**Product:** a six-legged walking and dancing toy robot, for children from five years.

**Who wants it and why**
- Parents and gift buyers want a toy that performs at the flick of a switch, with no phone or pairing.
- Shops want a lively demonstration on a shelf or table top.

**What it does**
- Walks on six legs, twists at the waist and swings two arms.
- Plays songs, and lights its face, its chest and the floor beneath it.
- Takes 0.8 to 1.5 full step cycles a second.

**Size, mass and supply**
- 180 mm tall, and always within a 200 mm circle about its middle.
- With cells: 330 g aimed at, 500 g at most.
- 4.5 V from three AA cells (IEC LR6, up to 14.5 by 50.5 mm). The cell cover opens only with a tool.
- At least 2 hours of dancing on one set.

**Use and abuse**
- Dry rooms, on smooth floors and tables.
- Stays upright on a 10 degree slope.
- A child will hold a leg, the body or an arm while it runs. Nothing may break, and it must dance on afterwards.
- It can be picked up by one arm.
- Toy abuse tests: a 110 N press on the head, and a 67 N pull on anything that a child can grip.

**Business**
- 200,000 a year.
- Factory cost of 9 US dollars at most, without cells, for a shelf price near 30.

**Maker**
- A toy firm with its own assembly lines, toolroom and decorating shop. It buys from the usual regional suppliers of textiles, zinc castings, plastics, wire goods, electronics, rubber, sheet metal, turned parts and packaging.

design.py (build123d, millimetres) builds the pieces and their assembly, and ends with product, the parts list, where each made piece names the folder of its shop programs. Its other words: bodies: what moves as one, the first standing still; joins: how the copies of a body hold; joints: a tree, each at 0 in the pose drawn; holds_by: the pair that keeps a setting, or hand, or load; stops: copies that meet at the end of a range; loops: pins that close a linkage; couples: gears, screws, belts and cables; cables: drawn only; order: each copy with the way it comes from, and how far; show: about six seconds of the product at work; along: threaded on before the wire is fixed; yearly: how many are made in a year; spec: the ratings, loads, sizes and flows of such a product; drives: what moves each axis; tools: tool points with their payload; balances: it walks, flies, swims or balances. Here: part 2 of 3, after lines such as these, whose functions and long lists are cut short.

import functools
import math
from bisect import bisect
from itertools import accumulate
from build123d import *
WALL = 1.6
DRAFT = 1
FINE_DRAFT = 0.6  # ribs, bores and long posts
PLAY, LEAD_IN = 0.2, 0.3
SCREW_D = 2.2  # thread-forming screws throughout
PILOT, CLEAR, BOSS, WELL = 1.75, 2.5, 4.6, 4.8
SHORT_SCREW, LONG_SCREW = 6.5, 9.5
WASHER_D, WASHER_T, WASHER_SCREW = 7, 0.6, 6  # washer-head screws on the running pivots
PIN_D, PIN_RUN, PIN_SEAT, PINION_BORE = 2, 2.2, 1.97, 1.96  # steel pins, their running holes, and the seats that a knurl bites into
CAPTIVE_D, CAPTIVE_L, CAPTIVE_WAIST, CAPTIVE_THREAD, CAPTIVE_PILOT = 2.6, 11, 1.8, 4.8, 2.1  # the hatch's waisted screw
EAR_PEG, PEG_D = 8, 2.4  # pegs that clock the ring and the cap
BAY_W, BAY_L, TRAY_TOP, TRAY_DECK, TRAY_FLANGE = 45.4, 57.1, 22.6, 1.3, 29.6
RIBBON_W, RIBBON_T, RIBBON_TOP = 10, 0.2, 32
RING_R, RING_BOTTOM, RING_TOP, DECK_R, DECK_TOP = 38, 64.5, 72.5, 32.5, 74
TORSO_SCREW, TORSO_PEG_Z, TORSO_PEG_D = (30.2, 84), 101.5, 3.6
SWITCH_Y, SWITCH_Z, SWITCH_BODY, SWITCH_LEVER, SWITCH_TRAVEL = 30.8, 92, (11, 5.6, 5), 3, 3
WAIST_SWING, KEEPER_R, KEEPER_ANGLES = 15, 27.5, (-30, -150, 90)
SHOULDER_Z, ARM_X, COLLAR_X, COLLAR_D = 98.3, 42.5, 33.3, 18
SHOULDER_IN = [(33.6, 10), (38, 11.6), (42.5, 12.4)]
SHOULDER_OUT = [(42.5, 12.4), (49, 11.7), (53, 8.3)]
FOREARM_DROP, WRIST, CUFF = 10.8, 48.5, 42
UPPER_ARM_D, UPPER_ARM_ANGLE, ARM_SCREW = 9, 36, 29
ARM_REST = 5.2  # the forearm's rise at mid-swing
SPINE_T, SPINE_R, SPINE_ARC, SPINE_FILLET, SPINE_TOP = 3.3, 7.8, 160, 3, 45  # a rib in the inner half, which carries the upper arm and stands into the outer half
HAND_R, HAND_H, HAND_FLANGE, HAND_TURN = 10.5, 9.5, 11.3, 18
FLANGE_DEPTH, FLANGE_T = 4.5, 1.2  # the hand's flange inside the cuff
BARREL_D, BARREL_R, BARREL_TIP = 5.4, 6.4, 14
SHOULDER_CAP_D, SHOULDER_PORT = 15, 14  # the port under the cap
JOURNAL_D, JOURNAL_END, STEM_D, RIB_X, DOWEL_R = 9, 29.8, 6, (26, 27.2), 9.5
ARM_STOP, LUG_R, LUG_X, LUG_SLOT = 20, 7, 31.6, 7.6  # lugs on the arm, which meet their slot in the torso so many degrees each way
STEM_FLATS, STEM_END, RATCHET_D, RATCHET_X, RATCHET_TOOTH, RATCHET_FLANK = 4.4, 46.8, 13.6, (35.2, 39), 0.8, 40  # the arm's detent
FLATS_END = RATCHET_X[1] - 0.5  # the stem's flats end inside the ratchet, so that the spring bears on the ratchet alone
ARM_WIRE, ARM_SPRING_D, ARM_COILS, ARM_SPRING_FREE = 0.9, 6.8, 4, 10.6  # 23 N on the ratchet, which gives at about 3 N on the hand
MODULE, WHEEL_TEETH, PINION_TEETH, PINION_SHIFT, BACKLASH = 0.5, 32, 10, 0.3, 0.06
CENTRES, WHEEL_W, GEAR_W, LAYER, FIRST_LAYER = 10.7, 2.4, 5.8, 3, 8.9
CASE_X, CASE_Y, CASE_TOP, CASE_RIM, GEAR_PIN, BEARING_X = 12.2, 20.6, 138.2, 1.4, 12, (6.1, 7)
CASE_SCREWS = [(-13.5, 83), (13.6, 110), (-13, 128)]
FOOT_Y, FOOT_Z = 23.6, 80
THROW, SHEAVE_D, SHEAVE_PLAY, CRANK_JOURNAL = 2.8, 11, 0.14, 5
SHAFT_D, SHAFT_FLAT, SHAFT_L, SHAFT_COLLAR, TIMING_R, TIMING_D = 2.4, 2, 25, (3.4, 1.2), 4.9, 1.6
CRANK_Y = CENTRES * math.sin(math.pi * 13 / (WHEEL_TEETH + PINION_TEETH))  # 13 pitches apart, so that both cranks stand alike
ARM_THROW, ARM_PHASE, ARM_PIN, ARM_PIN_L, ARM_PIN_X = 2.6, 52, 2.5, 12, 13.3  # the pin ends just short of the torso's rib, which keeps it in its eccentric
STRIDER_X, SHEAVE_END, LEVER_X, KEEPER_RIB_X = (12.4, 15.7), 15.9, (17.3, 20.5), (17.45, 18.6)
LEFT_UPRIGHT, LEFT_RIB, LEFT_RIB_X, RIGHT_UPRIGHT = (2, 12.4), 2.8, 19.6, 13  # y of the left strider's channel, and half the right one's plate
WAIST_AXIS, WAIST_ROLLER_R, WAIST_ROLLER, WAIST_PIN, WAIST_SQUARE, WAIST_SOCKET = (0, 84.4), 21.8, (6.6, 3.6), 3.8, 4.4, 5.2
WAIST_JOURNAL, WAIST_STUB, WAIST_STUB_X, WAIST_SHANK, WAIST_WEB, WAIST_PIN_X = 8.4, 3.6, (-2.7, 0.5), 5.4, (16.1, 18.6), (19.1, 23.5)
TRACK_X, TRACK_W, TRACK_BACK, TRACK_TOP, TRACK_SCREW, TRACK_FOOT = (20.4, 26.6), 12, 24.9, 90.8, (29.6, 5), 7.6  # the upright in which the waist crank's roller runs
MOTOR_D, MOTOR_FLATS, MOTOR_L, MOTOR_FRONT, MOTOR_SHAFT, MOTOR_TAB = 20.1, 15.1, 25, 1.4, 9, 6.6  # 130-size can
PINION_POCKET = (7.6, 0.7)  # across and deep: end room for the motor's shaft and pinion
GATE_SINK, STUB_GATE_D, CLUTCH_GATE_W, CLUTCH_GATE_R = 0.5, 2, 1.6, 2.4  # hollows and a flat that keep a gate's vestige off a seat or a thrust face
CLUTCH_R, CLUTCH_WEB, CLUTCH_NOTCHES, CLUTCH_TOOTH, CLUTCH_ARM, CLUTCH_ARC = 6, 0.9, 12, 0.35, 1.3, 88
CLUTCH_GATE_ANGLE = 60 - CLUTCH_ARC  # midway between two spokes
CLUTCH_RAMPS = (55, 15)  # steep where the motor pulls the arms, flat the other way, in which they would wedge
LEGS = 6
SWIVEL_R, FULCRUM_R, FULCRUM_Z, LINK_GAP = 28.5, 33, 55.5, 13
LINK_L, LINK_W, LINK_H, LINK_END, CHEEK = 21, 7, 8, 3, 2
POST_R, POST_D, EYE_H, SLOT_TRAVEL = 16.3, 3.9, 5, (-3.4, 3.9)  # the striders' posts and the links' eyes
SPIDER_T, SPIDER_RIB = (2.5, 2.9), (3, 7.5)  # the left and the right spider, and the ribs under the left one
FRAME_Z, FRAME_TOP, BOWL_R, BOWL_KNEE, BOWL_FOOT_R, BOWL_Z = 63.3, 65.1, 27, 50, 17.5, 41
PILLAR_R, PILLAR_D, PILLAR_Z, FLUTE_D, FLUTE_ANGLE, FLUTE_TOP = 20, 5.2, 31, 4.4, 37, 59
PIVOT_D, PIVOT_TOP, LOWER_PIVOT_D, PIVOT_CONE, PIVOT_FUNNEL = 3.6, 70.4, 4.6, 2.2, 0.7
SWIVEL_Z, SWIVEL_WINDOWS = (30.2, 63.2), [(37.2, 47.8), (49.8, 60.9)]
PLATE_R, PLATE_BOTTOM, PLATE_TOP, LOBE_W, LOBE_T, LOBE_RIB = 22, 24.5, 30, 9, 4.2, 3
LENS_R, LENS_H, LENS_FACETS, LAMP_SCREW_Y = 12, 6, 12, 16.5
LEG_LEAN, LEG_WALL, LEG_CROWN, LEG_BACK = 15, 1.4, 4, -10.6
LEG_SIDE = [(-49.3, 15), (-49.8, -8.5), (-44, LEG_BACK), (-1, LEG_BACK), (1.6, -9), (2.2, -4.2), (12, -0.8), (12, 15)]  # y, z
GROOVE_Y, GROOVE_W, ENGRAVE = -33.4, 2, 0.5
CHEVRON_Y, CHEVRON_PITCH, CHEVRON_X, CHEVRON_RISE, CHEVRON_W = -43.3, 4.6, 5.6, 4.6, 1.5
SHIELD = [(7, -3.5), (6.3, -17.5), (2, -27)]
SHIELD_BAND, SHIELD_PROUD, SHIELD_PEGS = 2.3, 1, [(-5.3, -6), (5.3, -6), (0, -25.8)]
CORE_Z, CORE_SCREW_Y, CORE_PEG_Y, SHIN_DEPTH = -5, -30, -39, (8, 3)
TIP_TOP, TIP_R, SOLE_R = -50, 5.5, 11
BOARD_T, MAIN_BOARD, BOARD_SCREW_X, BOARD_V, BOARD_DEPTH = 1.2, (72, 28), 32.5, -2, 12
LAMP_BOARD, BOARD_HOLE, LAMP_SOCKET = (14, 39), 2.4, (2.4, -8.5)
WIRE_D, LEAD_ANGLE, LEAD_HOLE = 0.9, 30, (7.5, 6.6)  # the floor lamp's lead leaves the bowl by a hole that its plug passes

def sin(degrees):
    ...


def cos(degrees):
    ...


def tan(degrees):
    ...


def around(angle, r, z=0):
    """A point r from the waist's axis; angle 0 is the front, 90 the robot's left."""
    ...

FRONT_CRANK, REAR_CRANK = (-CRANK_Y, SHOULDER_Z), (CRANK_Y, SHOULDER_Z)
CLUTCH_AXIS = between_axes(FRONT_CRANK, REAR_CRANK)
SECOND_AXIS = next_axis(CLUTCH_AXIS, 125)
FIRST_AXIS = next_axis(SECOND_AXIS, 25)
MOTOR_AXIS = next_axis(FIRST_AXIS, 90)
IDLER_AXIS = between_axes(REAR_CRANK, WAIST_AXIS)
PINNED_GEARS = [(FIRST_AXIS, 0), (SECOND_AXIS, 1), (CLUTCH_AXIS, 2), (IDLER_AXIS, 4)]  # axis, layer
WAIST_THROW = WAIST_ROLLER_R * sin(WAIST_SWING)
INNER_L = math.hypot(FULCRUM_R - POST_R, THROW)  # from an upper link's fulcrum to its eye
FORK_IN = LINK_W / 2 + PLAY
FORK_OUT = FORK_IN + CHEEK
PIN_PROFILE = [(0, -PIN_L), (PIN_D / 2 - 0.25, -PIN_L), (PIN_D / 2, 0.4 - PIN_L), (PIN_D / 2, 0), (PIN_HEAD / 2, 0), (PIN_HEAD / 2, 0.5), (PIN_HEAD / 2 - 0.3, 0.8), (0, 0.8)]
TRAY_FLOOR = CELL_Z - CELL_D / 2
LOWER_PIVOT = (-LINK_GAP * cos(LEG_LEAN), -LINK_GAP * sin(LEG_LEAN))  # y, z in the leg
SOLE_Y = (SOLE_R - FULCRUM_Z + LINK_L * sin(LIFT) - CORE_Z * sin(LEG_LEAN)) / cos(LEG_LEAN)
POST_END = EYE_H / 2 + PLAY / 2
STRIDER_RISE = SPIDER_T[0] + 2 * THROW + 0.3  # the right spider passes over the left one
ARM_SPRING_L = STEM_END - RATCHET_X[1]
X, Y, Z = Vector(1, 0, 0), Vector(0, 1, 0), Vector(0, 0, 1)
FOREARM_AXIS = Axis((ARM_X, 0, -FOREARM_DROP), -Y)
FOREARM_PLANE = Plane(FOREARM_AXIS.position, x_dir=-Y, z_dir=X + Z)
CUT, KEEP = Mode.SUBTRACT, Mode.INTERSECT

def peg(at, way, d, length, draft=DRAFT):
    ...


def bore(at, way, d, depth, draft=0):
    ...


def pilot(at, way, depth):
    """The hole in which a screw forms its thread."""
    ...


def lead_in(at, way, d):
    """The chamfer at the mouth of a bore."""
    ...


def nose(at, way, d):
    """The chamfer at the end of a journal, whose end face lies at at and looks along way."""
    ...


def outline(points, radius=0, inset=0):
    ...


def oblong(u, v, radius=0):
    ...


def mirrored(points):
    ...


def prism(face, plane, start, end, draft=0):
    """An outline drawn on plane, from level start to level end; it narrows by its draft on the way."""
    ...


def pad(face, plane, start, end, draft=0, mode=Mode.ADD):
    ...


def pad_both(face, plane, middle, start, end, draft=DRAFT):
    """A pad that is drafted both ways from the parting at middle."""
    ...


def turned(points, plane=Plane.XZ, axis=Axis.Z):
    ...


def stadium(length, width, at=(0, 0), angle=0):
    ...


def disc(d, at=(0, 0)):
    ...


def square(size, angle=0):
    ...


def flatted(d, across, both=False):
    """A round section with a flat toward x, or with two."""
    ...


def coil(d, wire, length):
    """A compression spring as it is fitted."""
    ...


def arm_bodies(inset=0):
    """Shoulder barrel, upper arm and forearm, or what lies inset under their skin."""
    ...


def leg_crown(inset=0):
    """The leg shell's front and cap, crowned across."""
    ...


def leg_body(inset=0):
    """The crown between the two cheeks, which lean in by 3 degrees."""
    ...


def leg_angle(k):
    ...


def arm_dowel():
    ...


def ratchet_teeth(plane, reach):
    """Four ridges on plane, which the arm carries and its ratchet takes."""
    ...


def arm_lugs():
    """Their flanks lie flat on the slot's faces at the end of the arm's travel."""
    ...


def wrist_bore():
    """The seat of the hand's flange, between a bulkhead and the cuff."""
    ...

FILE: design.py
def arm_room(inset):
    shoulder, upper, forearm = arm_bodies(inset)
    bulkhead = WRIST - FLANGE_DEPTH - 1.4
    return [shoulder, upper, forearm & turned([(0, 0), (0, 15), (bulkhead - 0.3, 15), (bulkhead + 0.5, 0)], FOREARM_PLANE, FOREARM_AXIS)]


def arm_spine():
    """A half collar round the ratchet, and a rib from it through the upper arm to the screw's post."""
    elbow, end = Vector(-FOREARM_DROP / tan(UPPER_ARM_ANGLE), -FOREARM_DROP), -ARM_SCREW + BOSS / 2 + 2 * PLAY
    with BuildSketch() as plan:
        SlotCenterPoint(elbow / 2, elbow, SPINE_T)
        Circle(SPINE_R, mode=CUT)
        SlotArc(CenterArc((0, 0), SPINE_R, 180 + UPPER_ARM_ANGLE - SPINE_ARC / 2, SPINE_ARC), WALL)
        fillet(plan.vertices().sort_by_distance(elbow.normalized() * (SPINE_R + WALL))[:2], SPINE_FILLET)
        add(outline([(elbow.X, elbow.Y + SPINE_T / 2), (end, elbow.Y + WALL / 2), (end, elbow.Y - WALL / 2), (elbow.X, elbow.Y - SPINE_T / 2)]))
    with BuildPart() as spine:
        add(arm_bodies(0.7))
        pad(plan.face(), Plane.YZ, JOURNAL_END, SPINE_TOP, FINE_DRAFT, KEEP)
    return spine.part


def arm_half(inner):
    """Half a left arm, about the shoulder's axis, with the forearm level."""
    way, screw = -X if inner else X, Vector(ARM_X, -ARM_SCREW, -FOREARM_DROP)
    with BuildPart() as posts:
        peg(screw, way, WELL + 2.4 if inner else BOSS, 13, -DRAFT)
        peg((ARM_X, *arm_dowel()), way, BOSS if inner else PEG_D + 1, 12, -DRAFT)
        add(Compound(arm_bodies(0.7)[::2]), mode=KEEP)
    with BuildPart() as arm:
        add(arm_bodies())
        add(arm_room(1.4), mode=CUT)
        add(wrist_bore(), mode=CUT)
        add(turned([(CUFF - 0.5, 13.2), (CUFF, 12.5), (CUFF + 0.5, 13.2)], FOREARM_PLANE, FOREARM_AXIS), mode=CUT)  # the cuff's line
        split(bisect_by=Plane.YZ.offset(ARM_X), keep=Keep.BOTTOM if inner else Keep.TOP)
        add(posts.part)
        if inner:
            add(arm_spine())
            peg((SHOULDER_IN[0][0], 0, 0), -X, JOURNAL_D, SHOULDER_IN[0][0] - JOURNAL_END, 0.5)
            pad(arm_lugs(), Plane.YZ, SHOULDER_IN[0][0], LUG_X)
            add(ratchet_teeth(Plane(X * RATCHET_X[0], x_dir=(0, cos(ARM_REST), sin(ARM_REST)), z_dir=X), SPINE_R))
            bore((JOURNAL_END, 0, 0), X, STEM_D + 0.25, ARM_X - JOURNAL_END, 0.5)
            lead_in((JOURNAL_END, 0, 0), X, STEM_D)
            nose((JOURNAL_END, 0, 0), -X, JOURNAL_D - 0.1)
            key = (-(WRIST - FLANGE_DEPTH + FLANGE_T / 2), -FOREARM_DROP - HAND_FLANGE * sin(HAND_TURN))
            pad(oblong((key[0] - 0.9, key[0] + 0.9), (key[1] - 0.6, key[1] + 0.8)), Plane.YZ, ARM_X - HAND_FLANGE, ARM_X - HAND_R * cos(HAND_TURN))  # clocks the hand
            bore(screw + way * WALL, way, WELL, 16, -DRAFT)
            bore(screw, way, CLEAR, 3)
            bore((ARM_X, *arm_dowel()), way, PEG_D + 0.15, 3)
        else:
            pilot(screw, way, 8.5)
            peg((ARM_X, *arm_dowel()), -way, PEG_D, 2.8, 0)
            bore((SHOULDER_OUT[-1][0], 0, 0), -X, SHOULDER_CAP_D + 0.1, 0.6)
            bore((SHOULDER_OUT[-1][0], 0, 0), -X, SHOULDER_PORT, 2)  # ratchet, spring and screw go in here
    return arm.part


def make_left_arm_inner():
    return arm_half(inner=True)


def make_left_arm_outer():
    return arm_half(inner=False)


def make_right_arm_inner():
    return mirror(arm_half(inner=True), Plane.YZ)


def make_right_arm_outer():
    return mirror(arm_half(inner=False), Plane.YZ)


def hand_dome(inset=0):
    r, high = HAND_R - inset, HAND_H - inset
    with BuildSketch(Plane.XZ) as section:
        with BuildLine():
            Spline((r - 0.06, 0), (r * cos(40), high * sin(45)), (0, high), tangents=[(-0.03, 1), (-1, 0)])
            Polyline((0, high), (0, -FLANGE_DEPTH), (r, -FLANGE_DEPTH), (r - 0.06, 0))
        make_face()
    return Solid.revolve(section.sketch.face(), 360, Axis.Z)


def barrels():
    return [Vector(BARREL_R * cos(a), BARREL_R * sin(a), 0) for a in range(45, 360, 90)]


def make_hand():
    with BuildPart() as hand:
        add(hand_dome())
        peg((0, 0, -FLANGE_DEPTH), Z, 2 * HAND_FLANGE, FLANGE_T, 0)
        pad(oblong((HAND_R - 0.2, HAND_FLANGE + 1), (-1.1, 1.1)), Plane.XY, -FLANGE_DEPTH, FLANGE_T - FLANGE_DEPTH, mode=CUT)
        pad(oblong((-HAND_FLANGE - 1, GATE_SINK - HAND_FLANGE), (-HAND_R, HAND_R)), Plane.XY, -FLANGE_DEPTH, FLANGE_T - FLANGE_DEPTH, mode=CUT)  # a flat for the gate
        for spot in barrels():
            peg(spot + Z * 2, Z, BARREL_D + 0.2, BARREL_TIP - 2)
        chamfer(hand.edges().group_by(Axis.Z)[-1], 0.4)
        add(hand_dome(1.3), mode=CUT)
        for spot in barrels():
            bore(spot + Z * BARREL_TIP, -Z, 3, 3)
            bore(spot + Z * 2, Z, 3, BARREL_TIP - 6.4, DRAFT)
        peg((0, 0, 1), Z, BOSS + 0.2, HAND_H - 1.9, -DRAFT)  # the sleeve in the dome's middle
        bore((0, 0, 1), Z, CLEAR, HAND_H - 2.4, DRAFT)
    return hand.part


def make_shoulder_lever():
    """About the shoulder's axis, z outward; the fork lies along x. Its flange is trapped in the torso, and the arm is screwed on to its stem."""
    reach, half, root, hub = CRANK_Y + ARM_THROW + 1.6, ARM_PIN / 2 + 0.07, CRANK_Y - ARM_THROW - PLAY, 3.9
    fork = [(-hub, 1.6), (-1.6, hub - 0.1), (0, hub), (root, hub - 0.2), (reach, half + 1.3)]
    slot = [(root, half), (reach - 0.8, half + 0.06), (reach + 0.2, half + 0.55)]
    ears = mirrored([(0, hub), (7, 1.8), (7, -1.8), (0, -hub)])
    with BuildPart() as lever:
        for plan, levels, ends in (([*fork, *[(x, -y) for x, y in reversed(fork)]], LEVER_X, (-hub, reach)), (ears, (RIB_X[1] + PLAY, JOURNAL_END), (-7, 7))):
            for end in ends:
                add(prism(oblong((-6, 6), levels), Plane.YZ, 0, end, FINE_DRAFT) & prism(outline(plan), Plane.XY, 0, STEM_END))
        pad(outline([*slot, *[(x, -y) for x, y in reversed(slot)]]), Plane.XY, *LEVER_X, mode=CUT)
        bore((root, 0, LEVER_X[0]), Z, 2 * half, 4)
        peg((0, 0, LEVER_X[1] - 1), Z, STEM_D, RATCHET_X[0] - LEVER_X[1] + 0.5, 0)
        pad(flatted(STEM_D, STEM_FLATS, both=True), Plane.XY, RATCHET_X[0] - 0.5, FLATS_END)
        peg((0, 0, FLATS_END), Z, STEM_FLATS - 0.1, STEM_END - FLATS_END, 0)
        nose((0, 0, STEM_END), Z, STEM_FLATS - 0.1)
        bore((0, 0, LEVER_X[0]), Z, 2.9, RATCHET_X[0] - LEVER_X[0], FINE_DRAFT)
        pilot((0, 0, STEM_END), -Z, WASHER_SCREW + 2)
    return lever.part


def make_arm_ratchet():
    """Slides on the lever's flats. A forced arm lifts it against the spring; the stops are nearer than the next notch, so the crank's next turn brings the arm back into its own."""
    with BuildPart() as ratchet:
        pad(flatted(RATCHET_D, RATCHET_D - GATE_SINK), Plane.XY, RATCHET_X[0], RATCHET_X[0] + 2.2)  # with a flat for the gate
        peg((0, 0, RATCHET_X[0] + 2.2), Z, STEM_D + 2.8, RATCHET_X[1] - RATCHET_X[0] - 2.2, 0)
        add(ratchet_teeth(Plane.XY.offset(RATCHET_X[0]), RATCHET_D), mode=CUT)
        pad(flatted(STEM_D + 0.1, STEM_FLATS + 0.1, both=True), Plane.XY, *RATCHET_X, mode=CUT)
        pad(flatted(STEM_D + 0.7, STEM_FLATS + 0.7, both=True), Plane.XY, RATCHET_X[0], RATCHET_X[0] + 0.35, 45, CUT)
    return ratchet.part


def make_arm_spring():
    return coil(ARM_SPRING_D, ARM_WIRE, ARM_SPRING_L)


def make_shoulder_cap():
    """Lies flush in the shoulder's end, over the screw."""
    rim, plug = SHOULDER_CAP_D / 2, SHOULDER_PORT / 2 - 0.05
    with BuildPart() as cap:
        add(turned([(0, 0), (rim - 0.2, 0), (rim, -0.2), (rim, -0.6), (plug, -0.6), (plug, -1.7), (plug - LEAD_IN, -2), (plug - 1.2, -2), (plug - 1.3, -1.3), (0, -1.3)]))
    return cap.part


# Gearbox

@functools.cache
def gear_outline(teeth):
    """Involute teeth of 20 degrees; a tooth points along x. Pinions are shifted against undercut."""
    shift = PINION_SHIFT if teeth == PINION_TEETH else 0
    pitch = MODULE * teeth / 2
    base, tip, root = pitch * cos(20), pitch + MODULE * (1 + shift) - 0.1 * shift, pitch - MODULE * (1.25 - shift)
    thick = MODULE * (math.pi / 2 + 2 * shift * tan(20)) - BACKLASH / 2

    def flank(r, middle, side):
        pressure = math.acos(min(base / r, 1))
        half = math.degrees(thick / 2 / pitch + tan(20) - math.radians(20) - math.tan(pressure) + pressure)
        return (r * cos(middle + side * half), r * sin(middle + side * half))

    radii, step = (root, (root + tip) / 2, tip), 360 / teeth
    with BuildSketch() as sketch:
        with BuildLine():
            for k in range(teeth):
                ThreePointArc(*[flank(r, k * step, -1) for r in radii])
                Line(flank(tip, k * step, -1), flank(tip, k * step, 1))
                ThreePointArc(*[flank(r, k * step, 1) for r in radii[::-1]])
                Line(flank(root, k * step, 1), flank(root, (k + 1) * step, -1))
        make_face()
    return sketch.face()


def wheel_and_pinion():
    pad(gear_outline(WHEEL_TEETH), Plane.XY, 0, WHEEL_W)
    pad(gear_outline(PINION_TEETH), Plane.XY, WHEEL_W, GEAR_W)
    add(turned([(3.4, 0), (6.2, 0), (6, 0.9), (3.6, 0.9)]), mode=CUT)  # thins the web


def make_motor_pinion():
    with BuildPart() as pinion:
        pad(gear_outline(PINION_TEETH), Plane.XY, 0, 4.5)
        bore((0, 0, 0), Z, PINION_BORE, 4.5)
        lead_in((0, 0, 4.5), -Z, PINION_BORE)
    return pinion.part


def make_reduction_gear():
    with BuildPart() as gear:
        wheel_and_pinion()
        bore((0, 0, 0), Z, PIN_D + 0.1, GEAR_W)
        lead_in((0, 0, GEAR_W), -Z, PIN_D)
    return gear.part


def make_crank_gear():
    """A setting pin through its timing hole stands both cranks alike while the train is meshed."""
    with BuildPart() as gear:
        wheel_and_pinion()
        pad(flatted(SHAFT_D - 0.04, SHAFT_FLAT - 0.04), Plane.XY, 0, GEAR_W, mode=CUT)
        lead_in((0, 0, 0), Z, SHAFT_D - 0.1)
        bore((TIMING_R, 0, 0), Z, TIMING_D, WHEEL_W)
    return gear.part


def clutch_teeth(count, extra=0):
    steep, flat = (math.degrees(1 / tan(ramp) / CLUTCH_R) for ramp in CLUTCH_RAMPS)  # degrees round for a mm of rise
    back, front, root = -steep * (CLUTCH_TOOTH + 0.3), flat * CLUTCH_TOOTH, CLUTCH_R - CLUTCH_ARM
    tooth = [(root, back), (CLUTCH_R - 0.3, back), (CLUTCH_R + CLUTCH_TOOTH, 0), (CLUTCH_R - 0.05, front), (root, front)]
    return [outline([((r + extra) * cos(angle + a), (r + extra) * sin(angle + a)) for r, a in tooth]) for angle in range(0, 360, 360 // count)]


def make_clutch_wheel():
    with BuildPart() as wheel:
        pad(gear_outline(WHEEL_TEETH), Plane.XY, 0, WHEEL_W)
        for face in [disc(2 * CLUTCH_R), *clutch_teeth(CLUTCH_NOTCHES, 0.03)]:
            pad(face, Plane.XY, CLUTCH_WEB, WHEEL_W, mode=CUT)
        bore((0, 0, 0), Z, PIN_D + 0.1, WHEEL_W)
    return wheel.part


def make_clutch_pinion():
    """Three curved arms reach into the wheel's notches, and click round at 27 N mm when a leg or the waist is held."""
    rim = CLUTCH_R - PLAY
    with BuildSketch() as rotor:
        Circle(3.4)
        for angle in (0, 120, 240):
            root = angle - CLUTCH_ARC
            SlotArc(CenterArc((0, 0), rim - CLUTCH_ARM / 2, root, CLUTCH_ARC + 4), CLUTCH_ARM)
            add(stadium(rim - 0.02, 1.8, (rim / 2 * cos(root), rim / 2 * sin(root)), root))
        add(clutch_teeth(3))
    with BuildPart() as pinion:
        pad(rotor.face(), Plane.XY, CLUTCH_WEB, WHEEL_W)
        pad(gear_outline(PINION_TEETH), Plane.XY, WHEEL_W, GEAR_W)
        bore((0, 0, 0), Z, PIN_D + 0.1, GEAR_W)
        hollow = stadium(CLUTCH_GATE_W + 1, CLUTCH_GATE_W, (CLUTCH_GATE_R + 0.5, 0)).rotate(Axis.Z, CLUTCH_GATE_ANGLE)  # open to the hub's rim
        pad(hollow, Plane.XY, CLUTCH_WEB, CLUTCH_WEB + GATE_SINK, mode=CUT)
    return pinion.part


def layer_x(layer):
    """Where the wheel of that layer begins; the train steps from the left wall to the right one."""
    return FIRST_LAYER - layer * LAYER


def meshed(driver_axis, driver_angle, driver_teeth, axis, teeth):
    """The angle at which a gear's teeth fall into the gaps of its mate."""
    toward = math.degrees(math.atan2(axis[1] - driver_axis[1], axis[0] - driver_axis[0]))
    return toward + 180 + 180 / teeth - (driver_angle - toward) * driver_teeth / teeth


CRANK_ANGLE = 90  # the left throws point up
CLUTCH_ANGLE = meshed(FRONT_CRANK, CRANK_ANGLE, WHEEL_TEETH, CLUTCH_AXIS, PINION_TEETH)
SECOND_ANGLE = meshed(CLUTCH_AXIS, CLUTCH_ANGLE, WHEEL_TEETH, SECOND_AXIS, PINION_TEETH)
FIRST_ANGLE = meshed(SECOND_AXIS, SECOND_ANGLE, WHEEL_TEETH, FIRST_AXIS, PINION_TEETH)
MOTOR_ANGLE = meshed(FIRST_AXIS, FIRST_ANGLE, WHEEL_TEETH, MOTOR_AXIS, PINION_TEETH)
IDLER_ANGLE = meshed(REAR_CRANK, CRANK_ANGLE, PINION_TEETH, IDLER_AXIS, WHEEL_TEETH)
WAIST_ANGLE = meshed(IDLER_AXIS, IDLER_ANGLE, PINION_TEETH, WAIST_AXIS, WHEEL_TEETH)


def make_waist_wheel():
    end, stub = CASE_X + 0.1 + layer_x(5), WAIST_STUB_X[1] - layer_x(5)
    with BuildPart() as wheel:
        pad(gear_outline(WHEEL_TEETH), Plane.XY, 0, WHEEL_W)
        add(turned([(4.4, 0), (6.2, 0), (6, 0.9), (4.6, 0.9)]), mode=CUT)
        add(turned([(0, 0), (WAIST_STUB / 2 + 0.4, 0), (WAIST_STUB / 2, -0.4), (WAIST_STUB / 2 - stub * tan(0.5), -stub), (0, -stub)]))
        peg((0, 0, WHEEL_W), Z, WAIST_JOURNAL, end - WHEEL_W, 0.5)
        pad(square(WAIST_SQUARE - 0.04, WAIST_ANGLE), Plane.XY, end, end - WAIST_SOCKET, 0.5, CUT)
        nose((0, 0, -stub), -Z, WAIST_STUB - 0.1)
        bore((0, 0, -stub), Z, STUB_GATE_D, GATE_SINK, DRAFT)
        lead_in((0, 0, end), -Z, WAIST_SQUARE + 0.15)
    return wheel.part


def make_waist_crank():
    """About its axis, z outward; the throw lies along x. Its square shank is pressed into the wheel, up to a shoulder."""
    shoulder, (seat, tip), r, flange = CASE_X + 0.1, WAIST_PIN_X, WAIST_PIN / 2, SHEAVE_END + 1.45
    with BuildPart() as crank:
        pad(square(WAIST_SQUARE), Plane.XY, shoulder, shoulder - WAIST_SOCKET + PLAY, 0.5)
        peg((0, 0, shoulder), Z, WAIST_SHANK, WAIST_WEB[0] - shoulder, 0)
        pad(stadium(WAIST_THROW + WAIST_SHANK + 0.2, WAIST_SHANK + 0.2, (WAIST_THROW / 2, 0)), Plane.XY, *WAIST_WEB)
        add(turned([(5.8, WAIST_WEB[0]), (7.1, flange), (10, flange), (10, WAIST_WEB[0])]), mode=CUT)  # clears the eccentrics' flanges
        add(Pos(WAIST_THROW, 0) * turned([(0, WAIST_WEB[1]), (r + 0.8, WAIST_WEB[1]), (r + 0.3, seat), (r, seat), (r, tip - LEAD_IN), (r - LEAD_IN, tip), (0, tip)]))
    return crank.part


def make_waist_roller():
    """Turns on the waist crank's pin, and floats along it between the pin's shoulder and the track's back."""
    d, wide = WAIST_ROLLER
    with BuildPart() as roller:
        Sphere(d / 2)
        pad(disc(2 * d), Plane.XY, -wide / 2, wide / 2, mode=KEEP)
        bore((0, 0, -wide / 2), Z, WAIST_PIN + 0.1, wide)
    return roller.part


def make_waist_track():
    """Stands on the leg frame; the crank's roller runs up and down between its flat cheeks, and so turns the upper body."""
    half, slot, (screw_x, screw_y) = TRACK_W / 2, WAIST_ROLLER[0] / 2 + 0.22, TRACK_SCREW
    plan = [(-TRACK_X[0], half - 1.2), (-TRACK_X[0] - 1.4, half), (0.8 - TRACK_X[1], half), (-TRACK_X[1], 1.5)]
    with BuildPart() as track:
        pad(outline([*plan, *[(x, -y) for x, y in reversed(plan)]]), Plane.XY, FRAME_TOP, TRACK_TOP, 0.5)
        pad(oblong((-screw_x - 3, -TRACK_X[1] + 2), (-TRACK_FOOT, TRACK_FOOT), 0.5), Plane.XY, FRAME_TOP, FRAME_TOP + 2)
        for side in (-1, 1):
            pad(oblong((-screw_x, -TRACK_X[1] + 1.5), sorted((side * (screw_y - 1.8), side * (screw_y + 0.4)))), Plane.XY, FRAME_TOP, FRAME_TOP + 5)
            peg((-screw_x, side * screw_y, FRAME_TOP), Z, BOSS + 0.2, 5.5)
            pilot((-screw_x, side * screw_y, FRAME_TOP), Z, 5.5)
        pad(oblong((-TRACK_BACK, -TRACK_X[0] + 1), (-slot, slot), 0.6), Plane.XY, TRACK_TOP, FRAME_TOP, 0.5, CUT)
    return track.part


def make_crankshaft():
    """Its one flat clocks the gear and both eccentrics; the gear is pressed up to the collar."""
    with BuildPart() as shaft:
        peg((0, 0, -SHAFT_L / 2), Z, SHAFT_D, SHAFT_L, 0)
        peg((0, 0, -layer_x(3)), -Z, *SHAFT_COLLAR, 0)
        split(bisect_by=Plane.YZ.offset(SHAFT_FLAT - SHAFT_D / 2), keep=Keep.BOTTOM)
    return shaft.part


def eccentric(side):
    """About its crankshaft, z outward; the throw lies along x, toward the flat on the left and away from it on the right. A front one takes the pin that works an arm."""
    start, end, pin = CASE_X + PLAY, BEARING_X[1] + PLAY, (ARM_THROW * cos(ARM_PHASE), -side * ARM_THROW * sin(ARM_PHASE))
    with BuildPart() as sheave:
        peg((THROW, 0, SHEAVE_END), -Z, SHEAVE_D, SHEAVE_END - start, 0.5)
        bore((THROW, 0, start), Z, SHEAVE_D - 2.6, 3)
        peg((0, 0, SHEAVE_END), -Z, CRANK_JOURNAL, SHEAVE_END - end, 0.5)
        peg((*pin, SHEAVE_END), -Z, ARM_PIN + 2.2, SHEAVE_END - start, 0.5)
        peg((THROW, 0, SHEAVE_END), Z, SHEAVE_D + 1.4, 1.2, 0)
        pad(flatted(SHAFT_D - 0.04, SHAFT_FLAT - 0.04).rotate(Axis.Z, 90 - side * 90), Plane.XY, end, SHAFT_L / 2, mode=CUT)
        bore((*pin, SHEAVE_END + 1.2), -Z, ARM_PIN - 0.04, SHEAVE_END + 1.2 - ARM_PIN_X)
        lead_in((*pin, SHEAVE_END + 1.2), -Z, ARM_PIN - 0.1)
        nose((0, 0, end), -Z, CRANK_JOURNAL - 0.15)
        lead_in((0, 0, end), Z, SHAFT_D - 0.1)
    return sheave.part


def make_left_eccentric():
    return eccentric(1)


def make_right_eccentric():
    return eccentric(-1)


def motor_outline(extra=0):
    with BuildSketch() as sketch:
        Circle(MOTOR_D / 2 + extra)
        Rectangle(2 * MOTOR_D, MOTOR_FLATS + 2 * extra, mode=KEEP)
    return sketch.face()


def case_outline(inset=0):
    return oblong((-CASE_Y + inset, CASE_Y - inset), (DECK_TOP + inset, CASE_TOP - inset), 6 - inset)


def gearbox_half(side):
    """A tray with the bosses that carry the gear pins and crankshafts; side 1 is the left one."""
    way, floor = side * X, side * (CASE_X - WALL)
    pad(case_outline(), Plane.YZ, 0, side * CASE_X, FINE_DRAFT)
    for end in (-1, 1):
        pad(oblong(sorted((end * (CASE_Y - 1), end * (FOOT_Y + 3))), (FOOT_Z, FOOT_Z + 2)), Plane.YZ, 0, side * 4, DRAFT)
        bore((0, end * FOOT_Y, FOOT_Z - 1), Z, CLEAR, 4)
    pad(oblong((CASE_Y - 1, SWITCH_Y - SWITCH_BODY[2]), (SWITCH_Z + 1.2, SWITCH_Z + 2.6)), Plane.YZ, 0, side * 5.4, FINE_DRAFT)  # backs the switch
    bore((0, FOOT_Y, SWITCH_Z), Z, WELL + 1, 4)  # lets the driver reach the foot's screw
    pad(case_outline(CASE_RIM), Plane.YZ, 0, floor, FINE_DRAFT, CUT)
    bore((0, -CASE_Y - 1, TORSO_PEG_Z), Y, TORSO_PEG_D + 0.15, 2 * CASE_Y + 2)
    for axis, layer in PINNED_GEARS:
        tip = layer_x(layer) + PLAY if side > 0 else layer_x(layer) - GEAR_W - PLAY
        peg((tip, *axis), way, 3.85, abs(floor - tip), -FINE_DRAFT)
    for axis in (FRONT_CRANK, REAR_CRANK):
        peg((side * BEARING_X[0], *axis), way, CRANK_JOURNAL + 2.6, abs(floor) - BEARING_X[0], -DRAFT)
        bore((side * CASE_X, *axis), -way, CRANK_JOURNAL + 0.05, CASE_X - BEARING_X[1], 0.5)
        bore((side * CASE_X, *axis), -way, SHAFT_D + 0.3, CASE_X)  # keeps the shaft in mesh until its eccentrics are on
        lead_in((side * BEARING_X[0], *axis), way, SHAFT_D + 0.3)
        lead_in((side * CASE_X, *axis), -way, CRANK_JOURNAL + 0.05)


def pin_middle(layer):
    """A gear's pin lies about its gear, as far as the walls allow."""
    limit = CASE_X - 1.2 - GEAR_PIN / 2
    return max(-limit, min(limit, layer_x(layer) - GEAR_W / 2))


def pin_bores(side):
    for axis, layer in PINNED_GEARS:
        bore((pin_middle(layer), *axis), side * X, PIN_D + 0.05, GEAR_PIN / 2 + 0.1)
        solid = CASE_X - side * pin_middle(layer) - GEAR_PIN / 2 - 1.2
        if solid > 1:  # cores the boss from outside
            bore((side * CASE_X, *axis), -side * X, PIN_D, solid, FINE_DRAFT)


def make_gearbox_cover():
    floor = CASE_X - WALL
    with BuildPart() as cover:
        gearbox_half(1)
        pin_bores(1)
        start, end = WAIST_STUB_X
        peg((start, *WAIST_AXIS), X, WAIST_STUB + 3, floor - start, -FINE_DRAFT)
        bore((start, *WAIST_AXIS), X, WAIST_STUB + 0.08, end - start + PLAY, 0.5)
        lead_in((start, *WAIST_AXIS), X, WAIST_STUB + 0.08)
        bore((CASE_X, *WAIST_AXIS), -X, WAIST_STUB, CASE_X - end - 1.4, FINE_DRAFT)
        bore((floor, *MOTOR_AXIS), X, *PINION_POCKET, DRAFT)
        for y in (MOTOR_AXIS[0] - 7, MOTOR_AXIS[0] + 7):  # these press the motor into its cup
            pad(oblong((y - 0.7, y + 0.7), (MOTOR_AXIS[1] - 1.5, MOTOR_AXIS[1] + 5)), Plane.YZ, floor, MOTOR_FRONT, FINE_DRAFT)
        for spot in CASE_SCREWS:
            peg((-1, *spot), X, WELL + 2.2, floor + 1, -FINE_DRAFT)
            bore((0, *spot), -X, BOSS + PLAY, 2)
            bore((0, *spot), X, CLEAR, 3)
            bore((WALL, *spot), X, WELL, CASE_X, -DRAFT)
    return cover.part


def make_gearbox_case():
    floor, back, at_motor = -CASE_X + WALL, MOTOR_FRONT - MOTOR_L, Plane.YZ.shift_origin((0, *MOTOR_AXIS))
    with BuildPart() as case:
        gearbox_half(-1)
        pad_both(motor_outline(1.9), at_motor, floor, -1, back - WALL, FINE_DRAFT)
        pad(motor_outline(0.35), at_motor, 0, back, FINE_DRAFT, CUT)
        for side in (-1, 1):  # crush ribs, which hold the pinion at its centre distance
            pad(oblong(sorted(side * (MOTOR_D / 2 + u) for u in (0.07, 1)), (-0.6, 0.6)), at_motor, -1, back, -0.5)
            pad(oblong((-0.6, 0.6), sorted(side * (MOTOR_FLATS / 2 + v) for v in (0.07, 1))), at_motor, -1, back, -0.5)
        bore((back, *MOTOR_AXIS), -X, 6.3, WALL)
        for y in (-MOTOR_TAB, MOTOR_TAB):
            pad(oblong((y - 1.3, y + 1.3), (-2, 2), 0.5), at_motor, back, back - WALL, mode=CUT)
        pin_bores(-1)
        peg((layer_x(5) - WHEEL_W - PLAY, *WAIST_AXIS), -X, WAIST_JOURNAL + 2.6, 2, -DRAFT)
        bore((layer_x(5) - WHEEL_W, *WAIST_AXIS), -X, WAIST_JOURNAL + 0.14, 4, 0.5)
        for y, z in (FRONT_CRANK, REAR_CRANK):  # for the setting pins
            bore((-CASE_X, y, z + TIMING_R), X, TIMING_D, WALL)
        for spot in CASE_SCREWS:
            peg((0, *spot), -X, BOSS, -floor, -FINE_DRAFT)
            pilot((0, *spot), -X, 9.5)
    return case.part


# Legs

def spider_levels(right):
    low = POST_END + STRIDER_RISE * right
    return low, low + SPIDER_T[right]


def strider_upright(legs, top):
    """A plate that hangs on the two eccentrics; legs is its outline below them, as y and z."""
    high = SHOULDER_Z - FULCRUM_Z
    with BuildSketch() as plate:
        add(stadium(2 * CRANK_Y + SHEAVE_D + 4, SHEAVE_D + 4, (0, high)))
        add(outline(legs))
    with BuildPart() as upright:
        pad(plate.face(), Plane.YZ, STRIDER_X[0] - 0.2, STRIDER_X[1], DRAFT)
        thin = outline([(0, 0), (STRIDER_X[0] - 0.15, 0), (STRIDER_X[0] - 0.15 + 60 * tan(0.5), 60), (0, 60)])
        pad(thin, Plane.XZ, -30, 30, mode=CUT)
        split(bisect_by=Plane.XY.offset(top - 0.5))
        for y in (-CRANK_Y, CRANK_Y):
            bore((STRIDER_X[1], y, high), -X, SHEAVE_D + SHEAVE_PLAY, 5, 0.5)
    return upright.part

def strider_posts(right):
    """Each post carries an upper link's eye."""
    low, top = spider_levels(right)
    for angle in (0, 120, 240):
        cored = right and angle != 120  # the third post lies under the upright, and its pilot hole cores it
        if right:
            peg(around(angle, POST_R, low), -Z, WASHER_D - PLAY, STRIDER_RISE)
        peg(around(angle, POST_R, POST_END), -Z, POST_D, 2 * POST_END, 0.5)
        pilot(around(angle, POST_R, -POST_END), Z, 7.5 if cored else top + POST_END - 0.9)
        if cored:
            bore(around(angle, POST_R, top), -Z, 2.8, top - 6, DRAFT)


def make_left_strider():
    """A ribbed three-armed spider under a channel, about the middle of its posts."""
    (low, top), (front, back), high = spider_levels(False), LEFT_UPRIGHT, SHOULDER_Z - FULCRUM_Z
    guide = DECK_TOP - FULCRUM_Z + THROW + 0.5  # up to here the ribs run in the waist ring
    with BuildSketch() as spider:
        for angle in (0, 120, 240):
            add(stadium(POST_R + 8.4, 8.4, tuple(around(angle, POST_R / 2))[:2], angle - 90))
        add(outline([(0, front - 0.2), (LEFT_RIB_X + 0.1, front - 0.2), (LEFT_RIB_X + 0.1, back + 0.2), (9, back + 0.2)]))
    with BuildPart() as ribs:
        for y in (front + 0.1, back - LEFT_RIB - 0.1):
            pad(oblong((y, y + LEFT_RIB), (top - 1, high)), Plane.YZ, STRIDER_X[1] - 0.5, LEFT_RIB_X, DRAFT)
        pad(outline([(14, top - 0.5), (LEFT_RIB_X, top - 0.5), (LEFT_RIB_X, guide), (STRIDER_X[1] - 0.2, high - 8), (14, high - 8)]), Plane.XZ, -30, 30, mode=KEEP)
    with BuildPart() as part:
        pad(spider.face(), Plane.XY, top, low)
        add([strider_upright([(front, 0), (back, 0), (back, high), (front - 9, high), (front - 9, high - 7), (front, guide + 4)], top), ribs.part])
        for angle in (0, 120, 240):
            pad(stadium(POST_R - 3.6, SPIDER_RIB[0], tuple(around(angle, (POST_R - 6.6) / 2))[:2], angle - 90), Plane.XY, low, low - SPIDER_RIB[1], DRAFT)
        gusset = outline([(4.5, top), (POST_R - 0.5, top), (POST_R - 0.5, top + 8), (POST_R - 3, top + 8)])
        pad(gusset, Plane((0, 0, 0), x_dir=around(120, 1), z_dir=around(30, 1)), -1.6, 1.6)
        add(turned([(POST_R + 1.4, low), (POST_R + 9.4, low), (POST_R + 9.4, low + 8 * tan(17))]), mode=CUT)  # clears the lifted links
        strider_posts(False)
    return part.part


def make_right_strider():
    """A plate with three long posts under a wide upright, about the middle of the posts. The plate is notched for the left strider, and the upright has a window for the waist crank."""
    (low, top), half, high = spider_levels(True), RIGHT_UPRIGHT, SHOULDER_Z - FULCRUM_Z
    with BuildSketch() as spider:
        add(outline([(STRIDER_X[1], -half - 0.1), (STRIDER_X[1], half + 0.1), (-14.5, 11.7), (-14.5, 4.7), (-8, 4), (-1, 0), (-3.5, -10), (-3.5, -17), (3, -18.5)]))
        for angle in (0, 120, 240):
            add(disc(WASHER_D + 0.2, tuple(around(angle, POST_R))[:2]))
    legs = mirrored([(half, 0), (half, DECK_TOP - FULCRUM_Z + THROW + 0.5), (half + 2.6, high - 14), (half + 2.6, high)])
    with BuildPart() as part:
        pad(spider.face(), Plane.XY, top, low)
        add(strider_upright(legs, top))
        bore((STRIDER_X[1], 0, WAIST_AXIS[1] - FULCRUM_Z), -X, WAIST_SHANK + 2 * THROW + 1.2, 5, 0.5)
        strider_posts(True)
    return part.part


def bowl_window():
    return outline(mirrored([(4.3, -11.5), (4.6, -17), (7.4, -23), (8.4, -32)]), 1.5)


def make_leg_frame():
    top, rim, bearing = FRAME_TOP, RING_R - 2, RING_TOP - WALL
    with BuildPart() as bowl:
        for k in range(LEGS):
            peg(around(leg_angle(k + 0.5), PILLAR_R, PILLAR_Z), Z, PILLAR_D, BOWL_KNEE - PILLAR_Z, -FINE_DRAFT)
            nose(around(leg_angle(k + 0.5), PILLAR_R, PILLAR_Z), -Z, PILLAR_D)
        add(turned([(0, BOWL_Z), (BOWL_FOOT_R, BOWL_Z), (BOWL_R - 0.3, BOWL_KNEE), (BOWL_R, FRAME_Z), (0, FRAME_Z)]))
        add(turned([(0, BOWL_Z + WALL), (BOWL_FOOT_R - 0.7, BOWL_Z + WALL), (BOWL_R - 1.9, BOWL_KNEE + 0.7), (BOWL_R - WALL, FRAME_Z), (0, FRAME_Z)]), mode=CUT)
        for k in range(LEGS):  # a window for each swivel and upper link
            pad(bowl_window().rotate(Axis.Z, leg_angle(k)), Plane.XY, FRAME_Z, BOWL_Z - 1, -DRAFT, CUT)
            pilot(around(leg_angle(k + 0.5), PILLAR_R, PILLAR_Z), Z, 11)
            foot, fade = (around(leg_angle(k) + FLUTE_ANGLE, BOWL_R + FLUTE_D / 2 - deep, z) for deep, z in ((1.1, BOWL_KNEE - 3), (0, FLUTE_TOP)))
            bore(foot, fade - foot, FLUTE_D, FLUTE_TOP - BOWL_KNEE + 4)  # an oval flute
        bore(around(LEAD_ANGLE, LEAD_HOLE[0], BOWL_Z - 1), Z, LEAD_HOLE[1], 3)
        for side in (-1, 1):  # two ribs grip the floor lamp's lead, clear of the striders
            rib = oblong(sorted((side * (WIRE_D - 0.1), side * (WIRE_D + 1.1))), (-BOWL_R + 1.4, -BOWL_R + 3.6)).rotate(Axis.Z, LEAD_ANGLE)
            add(prism(rib, Plane.XY, BOWL_KNEE - 2, BOWL_KNEE + 8, 0.5) & turned([(0, BOWL_Z + 0.8), (BOWL_FOOT_R - 0.3, BOWL_Z + 0.8), (BOWL_R - 1.1, BOWL_KNEE + 0.3), (BOWL_R - 1, FRAME_Z), (0, FRAME_Z)]))
    with BuildPart() as frame:
        add(turned([(BOWL_R - WALL, FRAME_Z), (rim, FRAME_Z), (rim - 0.1, bearing - LEAD_IN), (rim - 0.1 - LEAD_IN, bearing), (rim - 1.6, bearing), (rim - 1.8, top), (BOWL_R - WALL + 0.05, top)]))
        add(bowl.part)
        for k in range(LEGS):
            peg(around(leg_angle(k), SWIVEL_R, FRAME_Z), Z, PIVOT_D + 3, PIVOT_TOP - FRAME_Z)
            bore(around(leg_angle(k), SWIVEL_R, FRAME_Z), Z, PIVOT_D + PLAY - 0.03, PIVOT_TOP - FRAME_Z, -0.5)
            lead_in(around(leg_angle(k), SWIVEL_R, FRAME_Z), Z, PIVOT_D + PLAY)
        for angle in KEEPER_ANGLES:  # these stand through the waist ring, which a screw's washer keeps on
            peg(around(angle, KEEPER_R, DECK_TOP + PLAY), -Z, BOSS, DECK_TOP + PLAY - top, -FINE_DRAFT)
            pilot(around(angle, KEEPER_R, DECK_TOP + PLAY), -Z, 9)
        for side in (-1, 1):  # these clock the waist track's foot
            pad(oblong((-TRACK_SCREW[0] - 2, -BOWL_R + 1), sorted((side * (TRACK_FOOT + 0.05), side * (TRACK_FOOT + 1.3)))), Plane.XY, top, top + 1.6)
            bore((-TRACK_SCREW[0], side * TRACK_SCREW[1], FRAME_Z), Z, CLEAR, 2)
    return frame.part


def make_lower_plate():
    floor = PLATE_BOTTOM + WALL
    with BuildPart() as plate:
        peg((0, 0, PLATE_TOP), -Z, 2 * PLATE_R, PLATE_TOP - PLATE_BOTTOM, 2)
        for k in range(LEGS):  # a lobe under each swivel
            pad(stadium(LOBE_W + 9, LOBE_W, tuple(around(leg_angle(k), SWIVEL_R - 4.5))[:2], leg_angle(k) - 90), Plane.XY, PLATE_TOP, PLATE_TOP - LOBE_T, DRAFT)
            bore(around(leg_angle(k), SWIVEL_R, PLATE_TOP), -Z, LOWER_PIVOT_D + PLAY, LOBE_T)
            bore(around(leg_angle(k), SWIVEL_R, PLATE_TOP), -Z, LOWER_PIVOT_D + PLAY + 2 * PIVOT_FUNNEL, PIVOT_FUNNEL + 0.1, 45)
            peg(around(leg_angle(k + 0.5), PILLAR_R, PLATE_TOP), -Z, WELL + 3, PLATE_TOP - PLATE_BOTTOM)
        bore((0, 0, PLATE_TOP), -Z, 2 * (PLATE_R - WALL), PLATE_TOP - floor, 2)
        bore((0, 0, PLATE_BOTTOM), Z, 2 * (LENS_R + PLAY), WALL)
        for k in range(LEGS):
            rib = oblong((-LOBE_RIB / 2, LOBE_RIB / 2), (1 - PLATE_R, -LENS_R - 2)).rotate(Axis.Z, leg_angle(k))
            pad(rib, Plane.XY, floor - 0.5, PLATE_TOP, DRAFT)  # backs a lobe against a pull on its leg
            peg(around(leg_angle(k + 0.5), PILLAR_R, floor), Z, WELL + 2.7, PILLAR_Z + 1 - floor)
            bore(around(leg_angle(k + 0.5), PILLAR_R, PILLAR_Z), Z, PILLAR_D + PLAY, 2)
            bore(around(leg_angle(k + 0.5), PILLAR_R, PILLAR_Z), -Z, CLEAR, 3)
            bore(around(leg_angle(k + 0.5), PILLAR_R, PILLAR_Z - WALL), -Z, WELL, 8, -DRAFT)
        for y in (-LAMP_SCREW_Y, LAMP_SCREW_Y):
            peg((0, y, PLATE_TOP + 1), -Z, BOSS, PLATE_TOP + 1 - floor, -DRAFT)
            pilot((0, y, PLATE_TOP + 1), -Z, 7)
    return plate.part


def lens_dome(inset=0):
    """Rings of flat facets, which throw the lamps' light in rays."""
    rings = [(LENS_R, PLATE_BOTTOM + WALL + 1.2), (LENS_R - 0.2, PLATE_BOTTOM - 0.5), (LENS_R * 0.8, PLATE_BOTTOM - LENS_H * 0.6), (LENS_R * 0.4, PLATE_BOTTOM - LENS_H)]
    lifts = (0, 0.3, 0.8, 1)
    return Solid.make_loft([Wire.make_polygon([around(360 / LENS_FACETS * k, r - inset * (1.05 - lift * 0.7), z + inset * lift) for k in range(LENS_FACETS)])
                            for (r, z), lift in zip(rings, lifts)], ruled=True)


def make_floor_lens():
    floor = PLATE_BOTTOM + WALL
    with BuildPart() as lens:
        add(lens_dome())
        peg((0, 0, floor), Z, 2 * LENS_R + 3, PLATE_TOP + 1 - floor - 0.05)  # a collar, which the lamp board holds down
        bore((0, 0, PLATE_TOP + 1), -Z, 2 * LENS_R + 0.2, PLATE_TOP + 1 - floor - 1.2, DRAFT)
        add(lens_dome(1.4), mode=CUT)
    return lens.part


def make_lamp_board():
    with BuildPart() as board:
        pad(stadium(LAMP_BOARD[1], LAMP_BOARD[0], angle=90), Plane.XY, 0, BOARD_T)
        for y in (-LAMP_SCREW_Y, LAMP_SCREW_Y):
            bore((0, y, 0), Z, BOARD_HOLE, BOARD_T)
    return board.part


def make_swivel():
    """About its upright axis; the cheeks that hold both links point to -y. It stands on the lower plate, whose funnel catches the lower pivot's cone."""
    reach, back, r = FULCRUM_R - SWIVEL_R, 2, LOWER_PIVOT_D / 2
    bottom, sill, cone = SWIVEL_Z[0], SWIVEL_WINDOWS[0][0], PLATE_TOP - LOBE_T
    with BuildPart() as swivel:
        pad_both(oblong((-FORK_OUT, FORK_OUT), SWIVEL_Z), Plane.XZ, 0, -back, reach + 3, FINE_DRAFT)
        pad(oblong((-FORK_IN, FORK_IN), (bottom - 1, SWIVEL_Z[1] + 1)), Plane.XZ, back, reach + 3, -FINE_DRAFT, CUT)
        pad(outline([(-r - 0.5, bottom - 0.5), (-reach - 3.5, sill), (-reach - 3.5, bottom - 0.5)]), Plane.YZ, -10, 10, mode=CUT)
        for window in SWIVEL_WINDOWS:
            pad(oblong((-FORK_IN, FORK_IN), window), Plane.XZ, -back, back, mode=CUT)
        pad_both(oblong((-FORK_IN - 0.5, FORK_IN + 0.5), (bottom, bottom + 2.4)), Plane.XZ, 0, -r - 0.2, r + 0.2, FINE_DRAFT)
        for way in (-1, 1):  # pockets on each side of the rib that carries the pivot
            for side in (-1, 1):
                pad(oblong(sorted((side * 1.3, side * (FORK_IN - 0.2))), (bottom + 2.6, sill - 1.6), 0.5), Plane.XZ, way * back, way * 0.9, mode=CUT)
        add(turned([(0, SWIVEL_Z[1] - 1), (PIVOT_D / 2, SWIVEL_Z[1] - 1), (PIVOT_D / 2, PIVOT_TOP - 0.4), (PIVOT_D / 2 - 0.4, PIVOT_TOP), (0, PIVOT_TOP)]))
        add(turned([(0, bottom + 1), (r, bottom + 1), (r, cone), (1, cone - PIVOT_CONE), (0, cone - PIVOT_CONE)]))
        for z in (FULCRUM_Z, FULCRUM_Z - LINK_GAP):
            bore((-10, -reach, z), X, PIN_SEAT, 20)
    return swivel.part


def eye_cone(way, length=3):
    """Half of an upper link's eye, which flares so that it can rock on its post."""
    at, r = (-LINK_L - INNER_L, 0, 0), POST_D / 2 + 0.1
    return turned([(0, 0), (0, r), (0.3, r), (3, r + 0.6), (length + 0.1, r + 0.6), (length + 0.1, 0)], Plane(at, x_dir=way, z_dir=X), Axis(at, Y))


def make_upper_link():
    """A lever, about its outer pin: it slides and rocks on the swivel's pin, and its eye rides on a strider."""
    eye, half, high = -LINK_L - INNER_L, LINK_W / 2, LINK_H / 2
    with BuildSketch() as side:
        add(outline([(0, LINK_END), (-6, LINK_END), (-LINK_L + 8, high), (-LINK_L - 5, high), (eye + 4.4, 1.5), (eye - half - 0.2, 1.5),
                     (eye - half - 0.2, -1.5), (eye + 4.4, -1.5), (-LINK_L - 5, -high), (-LINK_L + 8, -high), (-6, -LINK_END), (0, -LINK_END)]))
        Circle(LINK_END + 0.01)
        add(disc(EYE_H, (eye, 0)))  # the ridge on which the eye rocks
    slot = stadium(SLOT_TRAVEL[1] - SLOT_TRAVEL[0] + PIN_RUN, PIN_RUN, (sum(SLOT_TRAVEL) / 2 - LINK_L, 0))
    with BuildPart() as link:
        pad_both(side.face(), Plane.XY, 0, -half, half, FINE_DRAFT)
        pad(outline([(eye - half - 0.2, -1.4), (eye - 1.4, -half - 0.2), (5, -half - 0.2), (5, half + 0.2), (eye - 1.4, half + 0.2), (eye - half - 0.2, 1.4)]), Plane.XZ, -6, 6, mode=KEEP)
        for way in (-1, 1):
            pad(slot, Plane.XY, 0, way * half, -FINE_DRAFT, CUT)
            pad(outline([(-3, 1.7), (-LINK_L + 6.5, 2.4), (-LINK_L + 6.5, -2.4), (-3, -1.7)], 0.8), Plane.XY, way * half, way, DRAFT, CUT)
            pad(outline([(-LINK_L - 5.7, 2.4), (eye + 5.6, 0.7), (eye + 5.6, -0.7), (-LINK_L - 5.7, -2.4)], 0.4), Plane.XY, way * half, way, DRAFT, CUT)
        bore((0, 0, -half), Z, PIN_RUN, LINK_W)
        add([eye_cone(Y), eye_cone(-Y)], mode=CUT)
    return link.part


def make_lower_link():
    half = LINK_W / 2
    with BuildPart() as link:
        pad_both(stadium(LINK_L + LINK_H + 1, LINK_H + 1, (-LINK_L / 2, 0)), Plane.XY, 0, -half, half, FINE_DRAFT)
        for way in (-1, 1):
            pad(oblong((-LINK_L + 3, -3), (-3, 3), 1), Plane.XY, way * half, way, DRAFT, CUT)
        for x in (0, -LINK_L):
            bore((x, 0, -half), Z, PIN_RUN, LINK_W)
    return link.part


def core_channel():
    return prism(oblong((-FORK_IN - 0.12, FORK_IN + 0.12), (LOWER_PIVOT[0] - 5.4, 12)), Plane.XY, CORE_Z - 3, LINK_END + 0.5, FINE_DRAFT)


def make_leg_core():
    """The fork for both links, a shin that is screwed to the shell, and the foot's tip."""
    low, front = LOWER_PIVOT[0] - 7, LINK_END + 2
    sole = math.degrees(math.asin(TIP_R / SOLE_R))
    with BuildSketch() as tip:
        with BuildLine():
            ThreePointArc(*[(SOLE_R * sin(a), SOLE_Y - SOLE_R * cos(a)) for a in (0, sole / 2, sole)])
            Polyline((TIP_R, SOLE_Y - SOLE_R * cos(sole)), (TIP_R, TIP_TOP), (0, TIP_TOP + 0.2), (0, SOLE_Y - SOLE_R))
        make_face()
    plan = outline(mirrored([(3.4, TIP_TOP - 0.3), (FORK_OUT - 0.5, -36), (FORK_OUT - 0.5, low + 0.5)]))
    with BuildPart() as shin:  # a channel, deepest at the fork
        pad_both(plan, Plane.XY, CORE_Z, CORE_Z - 2, CORE_Z + SHIN_DEPTH[0], FINE_DRAFT)
        trough = outline(mirrored([(2, TIP_TOP), (FORK_OUT - 2.1, -36), (FORK_OUT - 2.1, low)]))
        pad(trough, Plane.XY, CORE_Z + 1, CORE_Z + SHIN_DEPTH[0], -FINE_DRAFT, CUT)
        pad(trough, Plane.XY, CORE_Z - 1, CORE_Z - 2, mode=CUT)
        pad(outline([(low, CORE_Z + SHIN_DEPTH[0]), (TIP_TOP - 1, CORE_Z + SHIN_DEPTH[1]), (TIP_TOP - 1, 10), (low, 10)]), Plane.YZ, -8, 8, mode=CUT)
    with BuildPart() as core:
        pad_both(oblong((-FORK_OUT - 0.05, FORK_OUT + 0.05), (low, 3)), Plane.XY, CORE_Z, CORE_Z - 2, front, FINE_DRAFT)
        pad(outline([(4, 0.5), (4, 8), (-3.5, 8)]), Plane.YZ, -8, 8, mode=CUT)  # follows the cap
        add(core_channel(), mode=CUT)
        add(shin.part)
        add(Solid.revolve(Plane((0, 0, CORE_Z), x_dir=Z, z_dir=-X) * tip.face(), 360, Axis((0, 0, CORE_Z), Y)))
        bore((0, CORE_SCREW_Y, CORE_Z - 1), Z, CLEAR, 2)
        bore((0, CORE_PEG_Y, CORE_Z - 1), Z, PEG_D + PLAY, 2)
        for y, z in ((0, 0), LOWER_PIVOT):
            bore((-10, y, z), X, PIN_SEAT, 20)
    return core.part


def make_leg_shell():
    with BuildPart() as lines:  # the groove across the leg and the two chevrons
        pad(outline([(GROOVE_Y - GROOVE_W / 2 - 0.3, 15), (GROOVE_Y - GROOVE_W / 2 + 0.3, -12), (GROOVE_Y + GROOVE_W / 2 - 0.3, -12), (GROOVE_Y + GROOVE_W / 2 + 0.3, 15)]), Plane.YZ, -15, 15)
        for y in (CHEVRON_Y, CHEVRON_Y - CHEVRON_PITCH):
            chevron = mirrored([(0, y), (CHEVRON_X, y + CHEVRON_RISE), (CHEVRON_X, y + CHEVRON_RISE + CHEVRON_W), (0, y + CHEVRON_W)])
            pad(outline(chevron), Plane.XY, 0, 15)
        add(leg_body(ENGRAVE), mode=CUT)
    with BuildPart() as posts:
        peg((0, CORE_SCREW_Y, CORE_Z + 1), Z, BOSS, 18, -FINE_DRAFT)
        peg((0, CORE_PEG_Y, CORE_Z - 1.5), Z, PEG_D, 18, -FINE_DRAFT)
        add(leg_crown(LEG_WALL * 0.7), mode=KEEP)
    with BuildPart() as shell:
        add(leg_body())
        add(leg_body(LEG_WALL), mode=CUT)
        pad(outline(LEG_SIDE), Plane.YZ, -20, 20, mode=KEEP)
        add(lines.part, mode=CUT)
        add(posts.part)
        pilot((0, CORE_SCREW_Y, CORE_Z + 1), Z, 10)
        for x, y in SHIELD_PEGS:
            bore((x, y, 5), Z, 1.7, 10)
    return shell.part


def make_shield():
    with BuildPart() as pegs:
        for x, y in SHIELD_PEGS:
            peg((x, y, 5), Z, 1.5, 10, 0)
        add(leg_crown(-0.5), mode=KEEP)
        add(leg_crown(LEG_WALL), mode=CUT)
    with BuildPart() as shield:
        pad(outline(mirrored(SHIELD), 1), Plane.XY, 5, 15)
        pad(outline(mirrored(SHIELD), 0.3, SHIELD_BAND), Plane.XY, 5, 15, mode=CUT)
        add(leg_crown(-SHIELD_PROUD - 0.05), mode=KEEP)
        add(leg_crown(-0.05), mode=CUT)
        add(pegs.part)
    return shield.part


def make_pivot_pin():
    """Headed; its shank is knurled under the head, and drawn plain"""
    with BuildPart() as pin:
        add(turned(PIN_PROFILE))
    return pin.part


# Bought parts

def tapping_screw(length):
    with BuildPart() as screw:
        add(turned([(0, -length), (0.2, -length), (SCREW_D / 2, 1.76 - length), (SCREW_D / 2, 0), (2.1, 0), (2.1, 1.06), (1.4, 1.83), (0, 1.83)]))
        cross_recess(1.83)
    return screw.part


def cross_recess(top):
    for angle in (0, 90):
        pad(oblong((-1.1, 1.1), (-0.25, 0.25)).rotate(Axis.Z, angle), Plane.XY, top, top - 0.9, mode=CUT)


def make_screw():
    return tapping_screw(SHORT_SCREW)


def make_long_screw():
    return tapping_screw(LONG_SCREW)


def make_washer_screw():
    with BuildPart() as screw:
        add(turned([(0, -WASHER_SCREW), (0.4, -WASHER_SCREW), (SCREW_D / 2, 1 - WASHER_SCREW), (SCREW_D / 2, 0), (WASHER_D / 2, 0), (WASHER_D / 2, WASHER_T),
                    (2.1, WASHER_T), (2.1, 1.3), (1.4, 2), (0, 2)]))
        cross_recess(2)
    return screw.part


def make_hatch_screw():
    """Waisted under its head: undone, it rises clear of the tray and hangs in the hatch by its thread."""
    r, waist, start = CAPTIVE_D / 2, CAPTIVE_WAIST / 2, CAPTIVE_THREAD - CAPTIVE_L
    with BuildPart() as screw:
        add(turned([(0, -CAPTIVE_L), (r - 0.5, -CAPTIVE_L), (r, 0.6 - CAPTIVE_L), (r, start), (waist, start), (waist, 0), (2.5, 0), (2.5, 1.1), (1.7, 1.9), (0, 1.9)]))
        cross_recess(1.9)
    return screw.part


def dowel(d, length):
    with BuildPart() as pin:
        peg((0, 0, 0), Z, d, length, 0)
        chamfer(pin.edges().filter_by(GeomType.CIRCLE), 0.2)
    return pin.part


def make_gear_pin():
    return dowel(PIN_D, GEAR_PIN)


def make_arm_pin():
    return dowel(ARM_PIN, ARM_PIN_L)


def make_cell_ribbon():
    """Glued under the tray and threaded up through its floor; it runs under the cells, and a pull on its tail lifts them out."""
    x, under, bed = BAY_W / 2 - 0.2, TRAY_FLOOR - WALL - RIBBON_T / 2, TRAY_FLOOR - RIBBON_T / 2 - 0.1
    with BuildSketch() as section:
        with BuildLine():
            FilletPolyline((12 - x, under), (0.4 - x, under), (0.4 - x, bed), (x, bed), (x, RIBBON_TOP), radius=0.5)
        trace(line_width=RIBBON_T)
    with BuildPart() as ribbon:
        pad(section.face(), Plane.XZ, -RIBBON_W / 2, RIBBON_W / 2)
    return ribbon.part


def make_motor():
    with BuildPart() as motor:
        pad(motor_outline(), Plane.XY, 0, 5 - MOTOR_L)
        fillet(motor.edges().group_by(Axis.Z)[-1], 0.9)
        pad(motor_outline(-0.5), Plane.XY, 5 - MOTOR_L, -MOTOR_L)  # end cap
        peg((0, 0, 0), Z, 6.1, 1.6, 0)
        peg((0, 0, -MOTOR_L), -Z, 6.1, 1.5, 0)
        bore((0, 0, 1.6), -Z, PIN_D + 0.04, 4.2)
        for x in (-MOTOR_TAB, MOTOR_TAB):
            pad(oblong((x - 0.2, x + 0.2), (-1, 1)), Plane.XY, -MOTOR_L, -MOTOR_L - 3)
    return motor.part
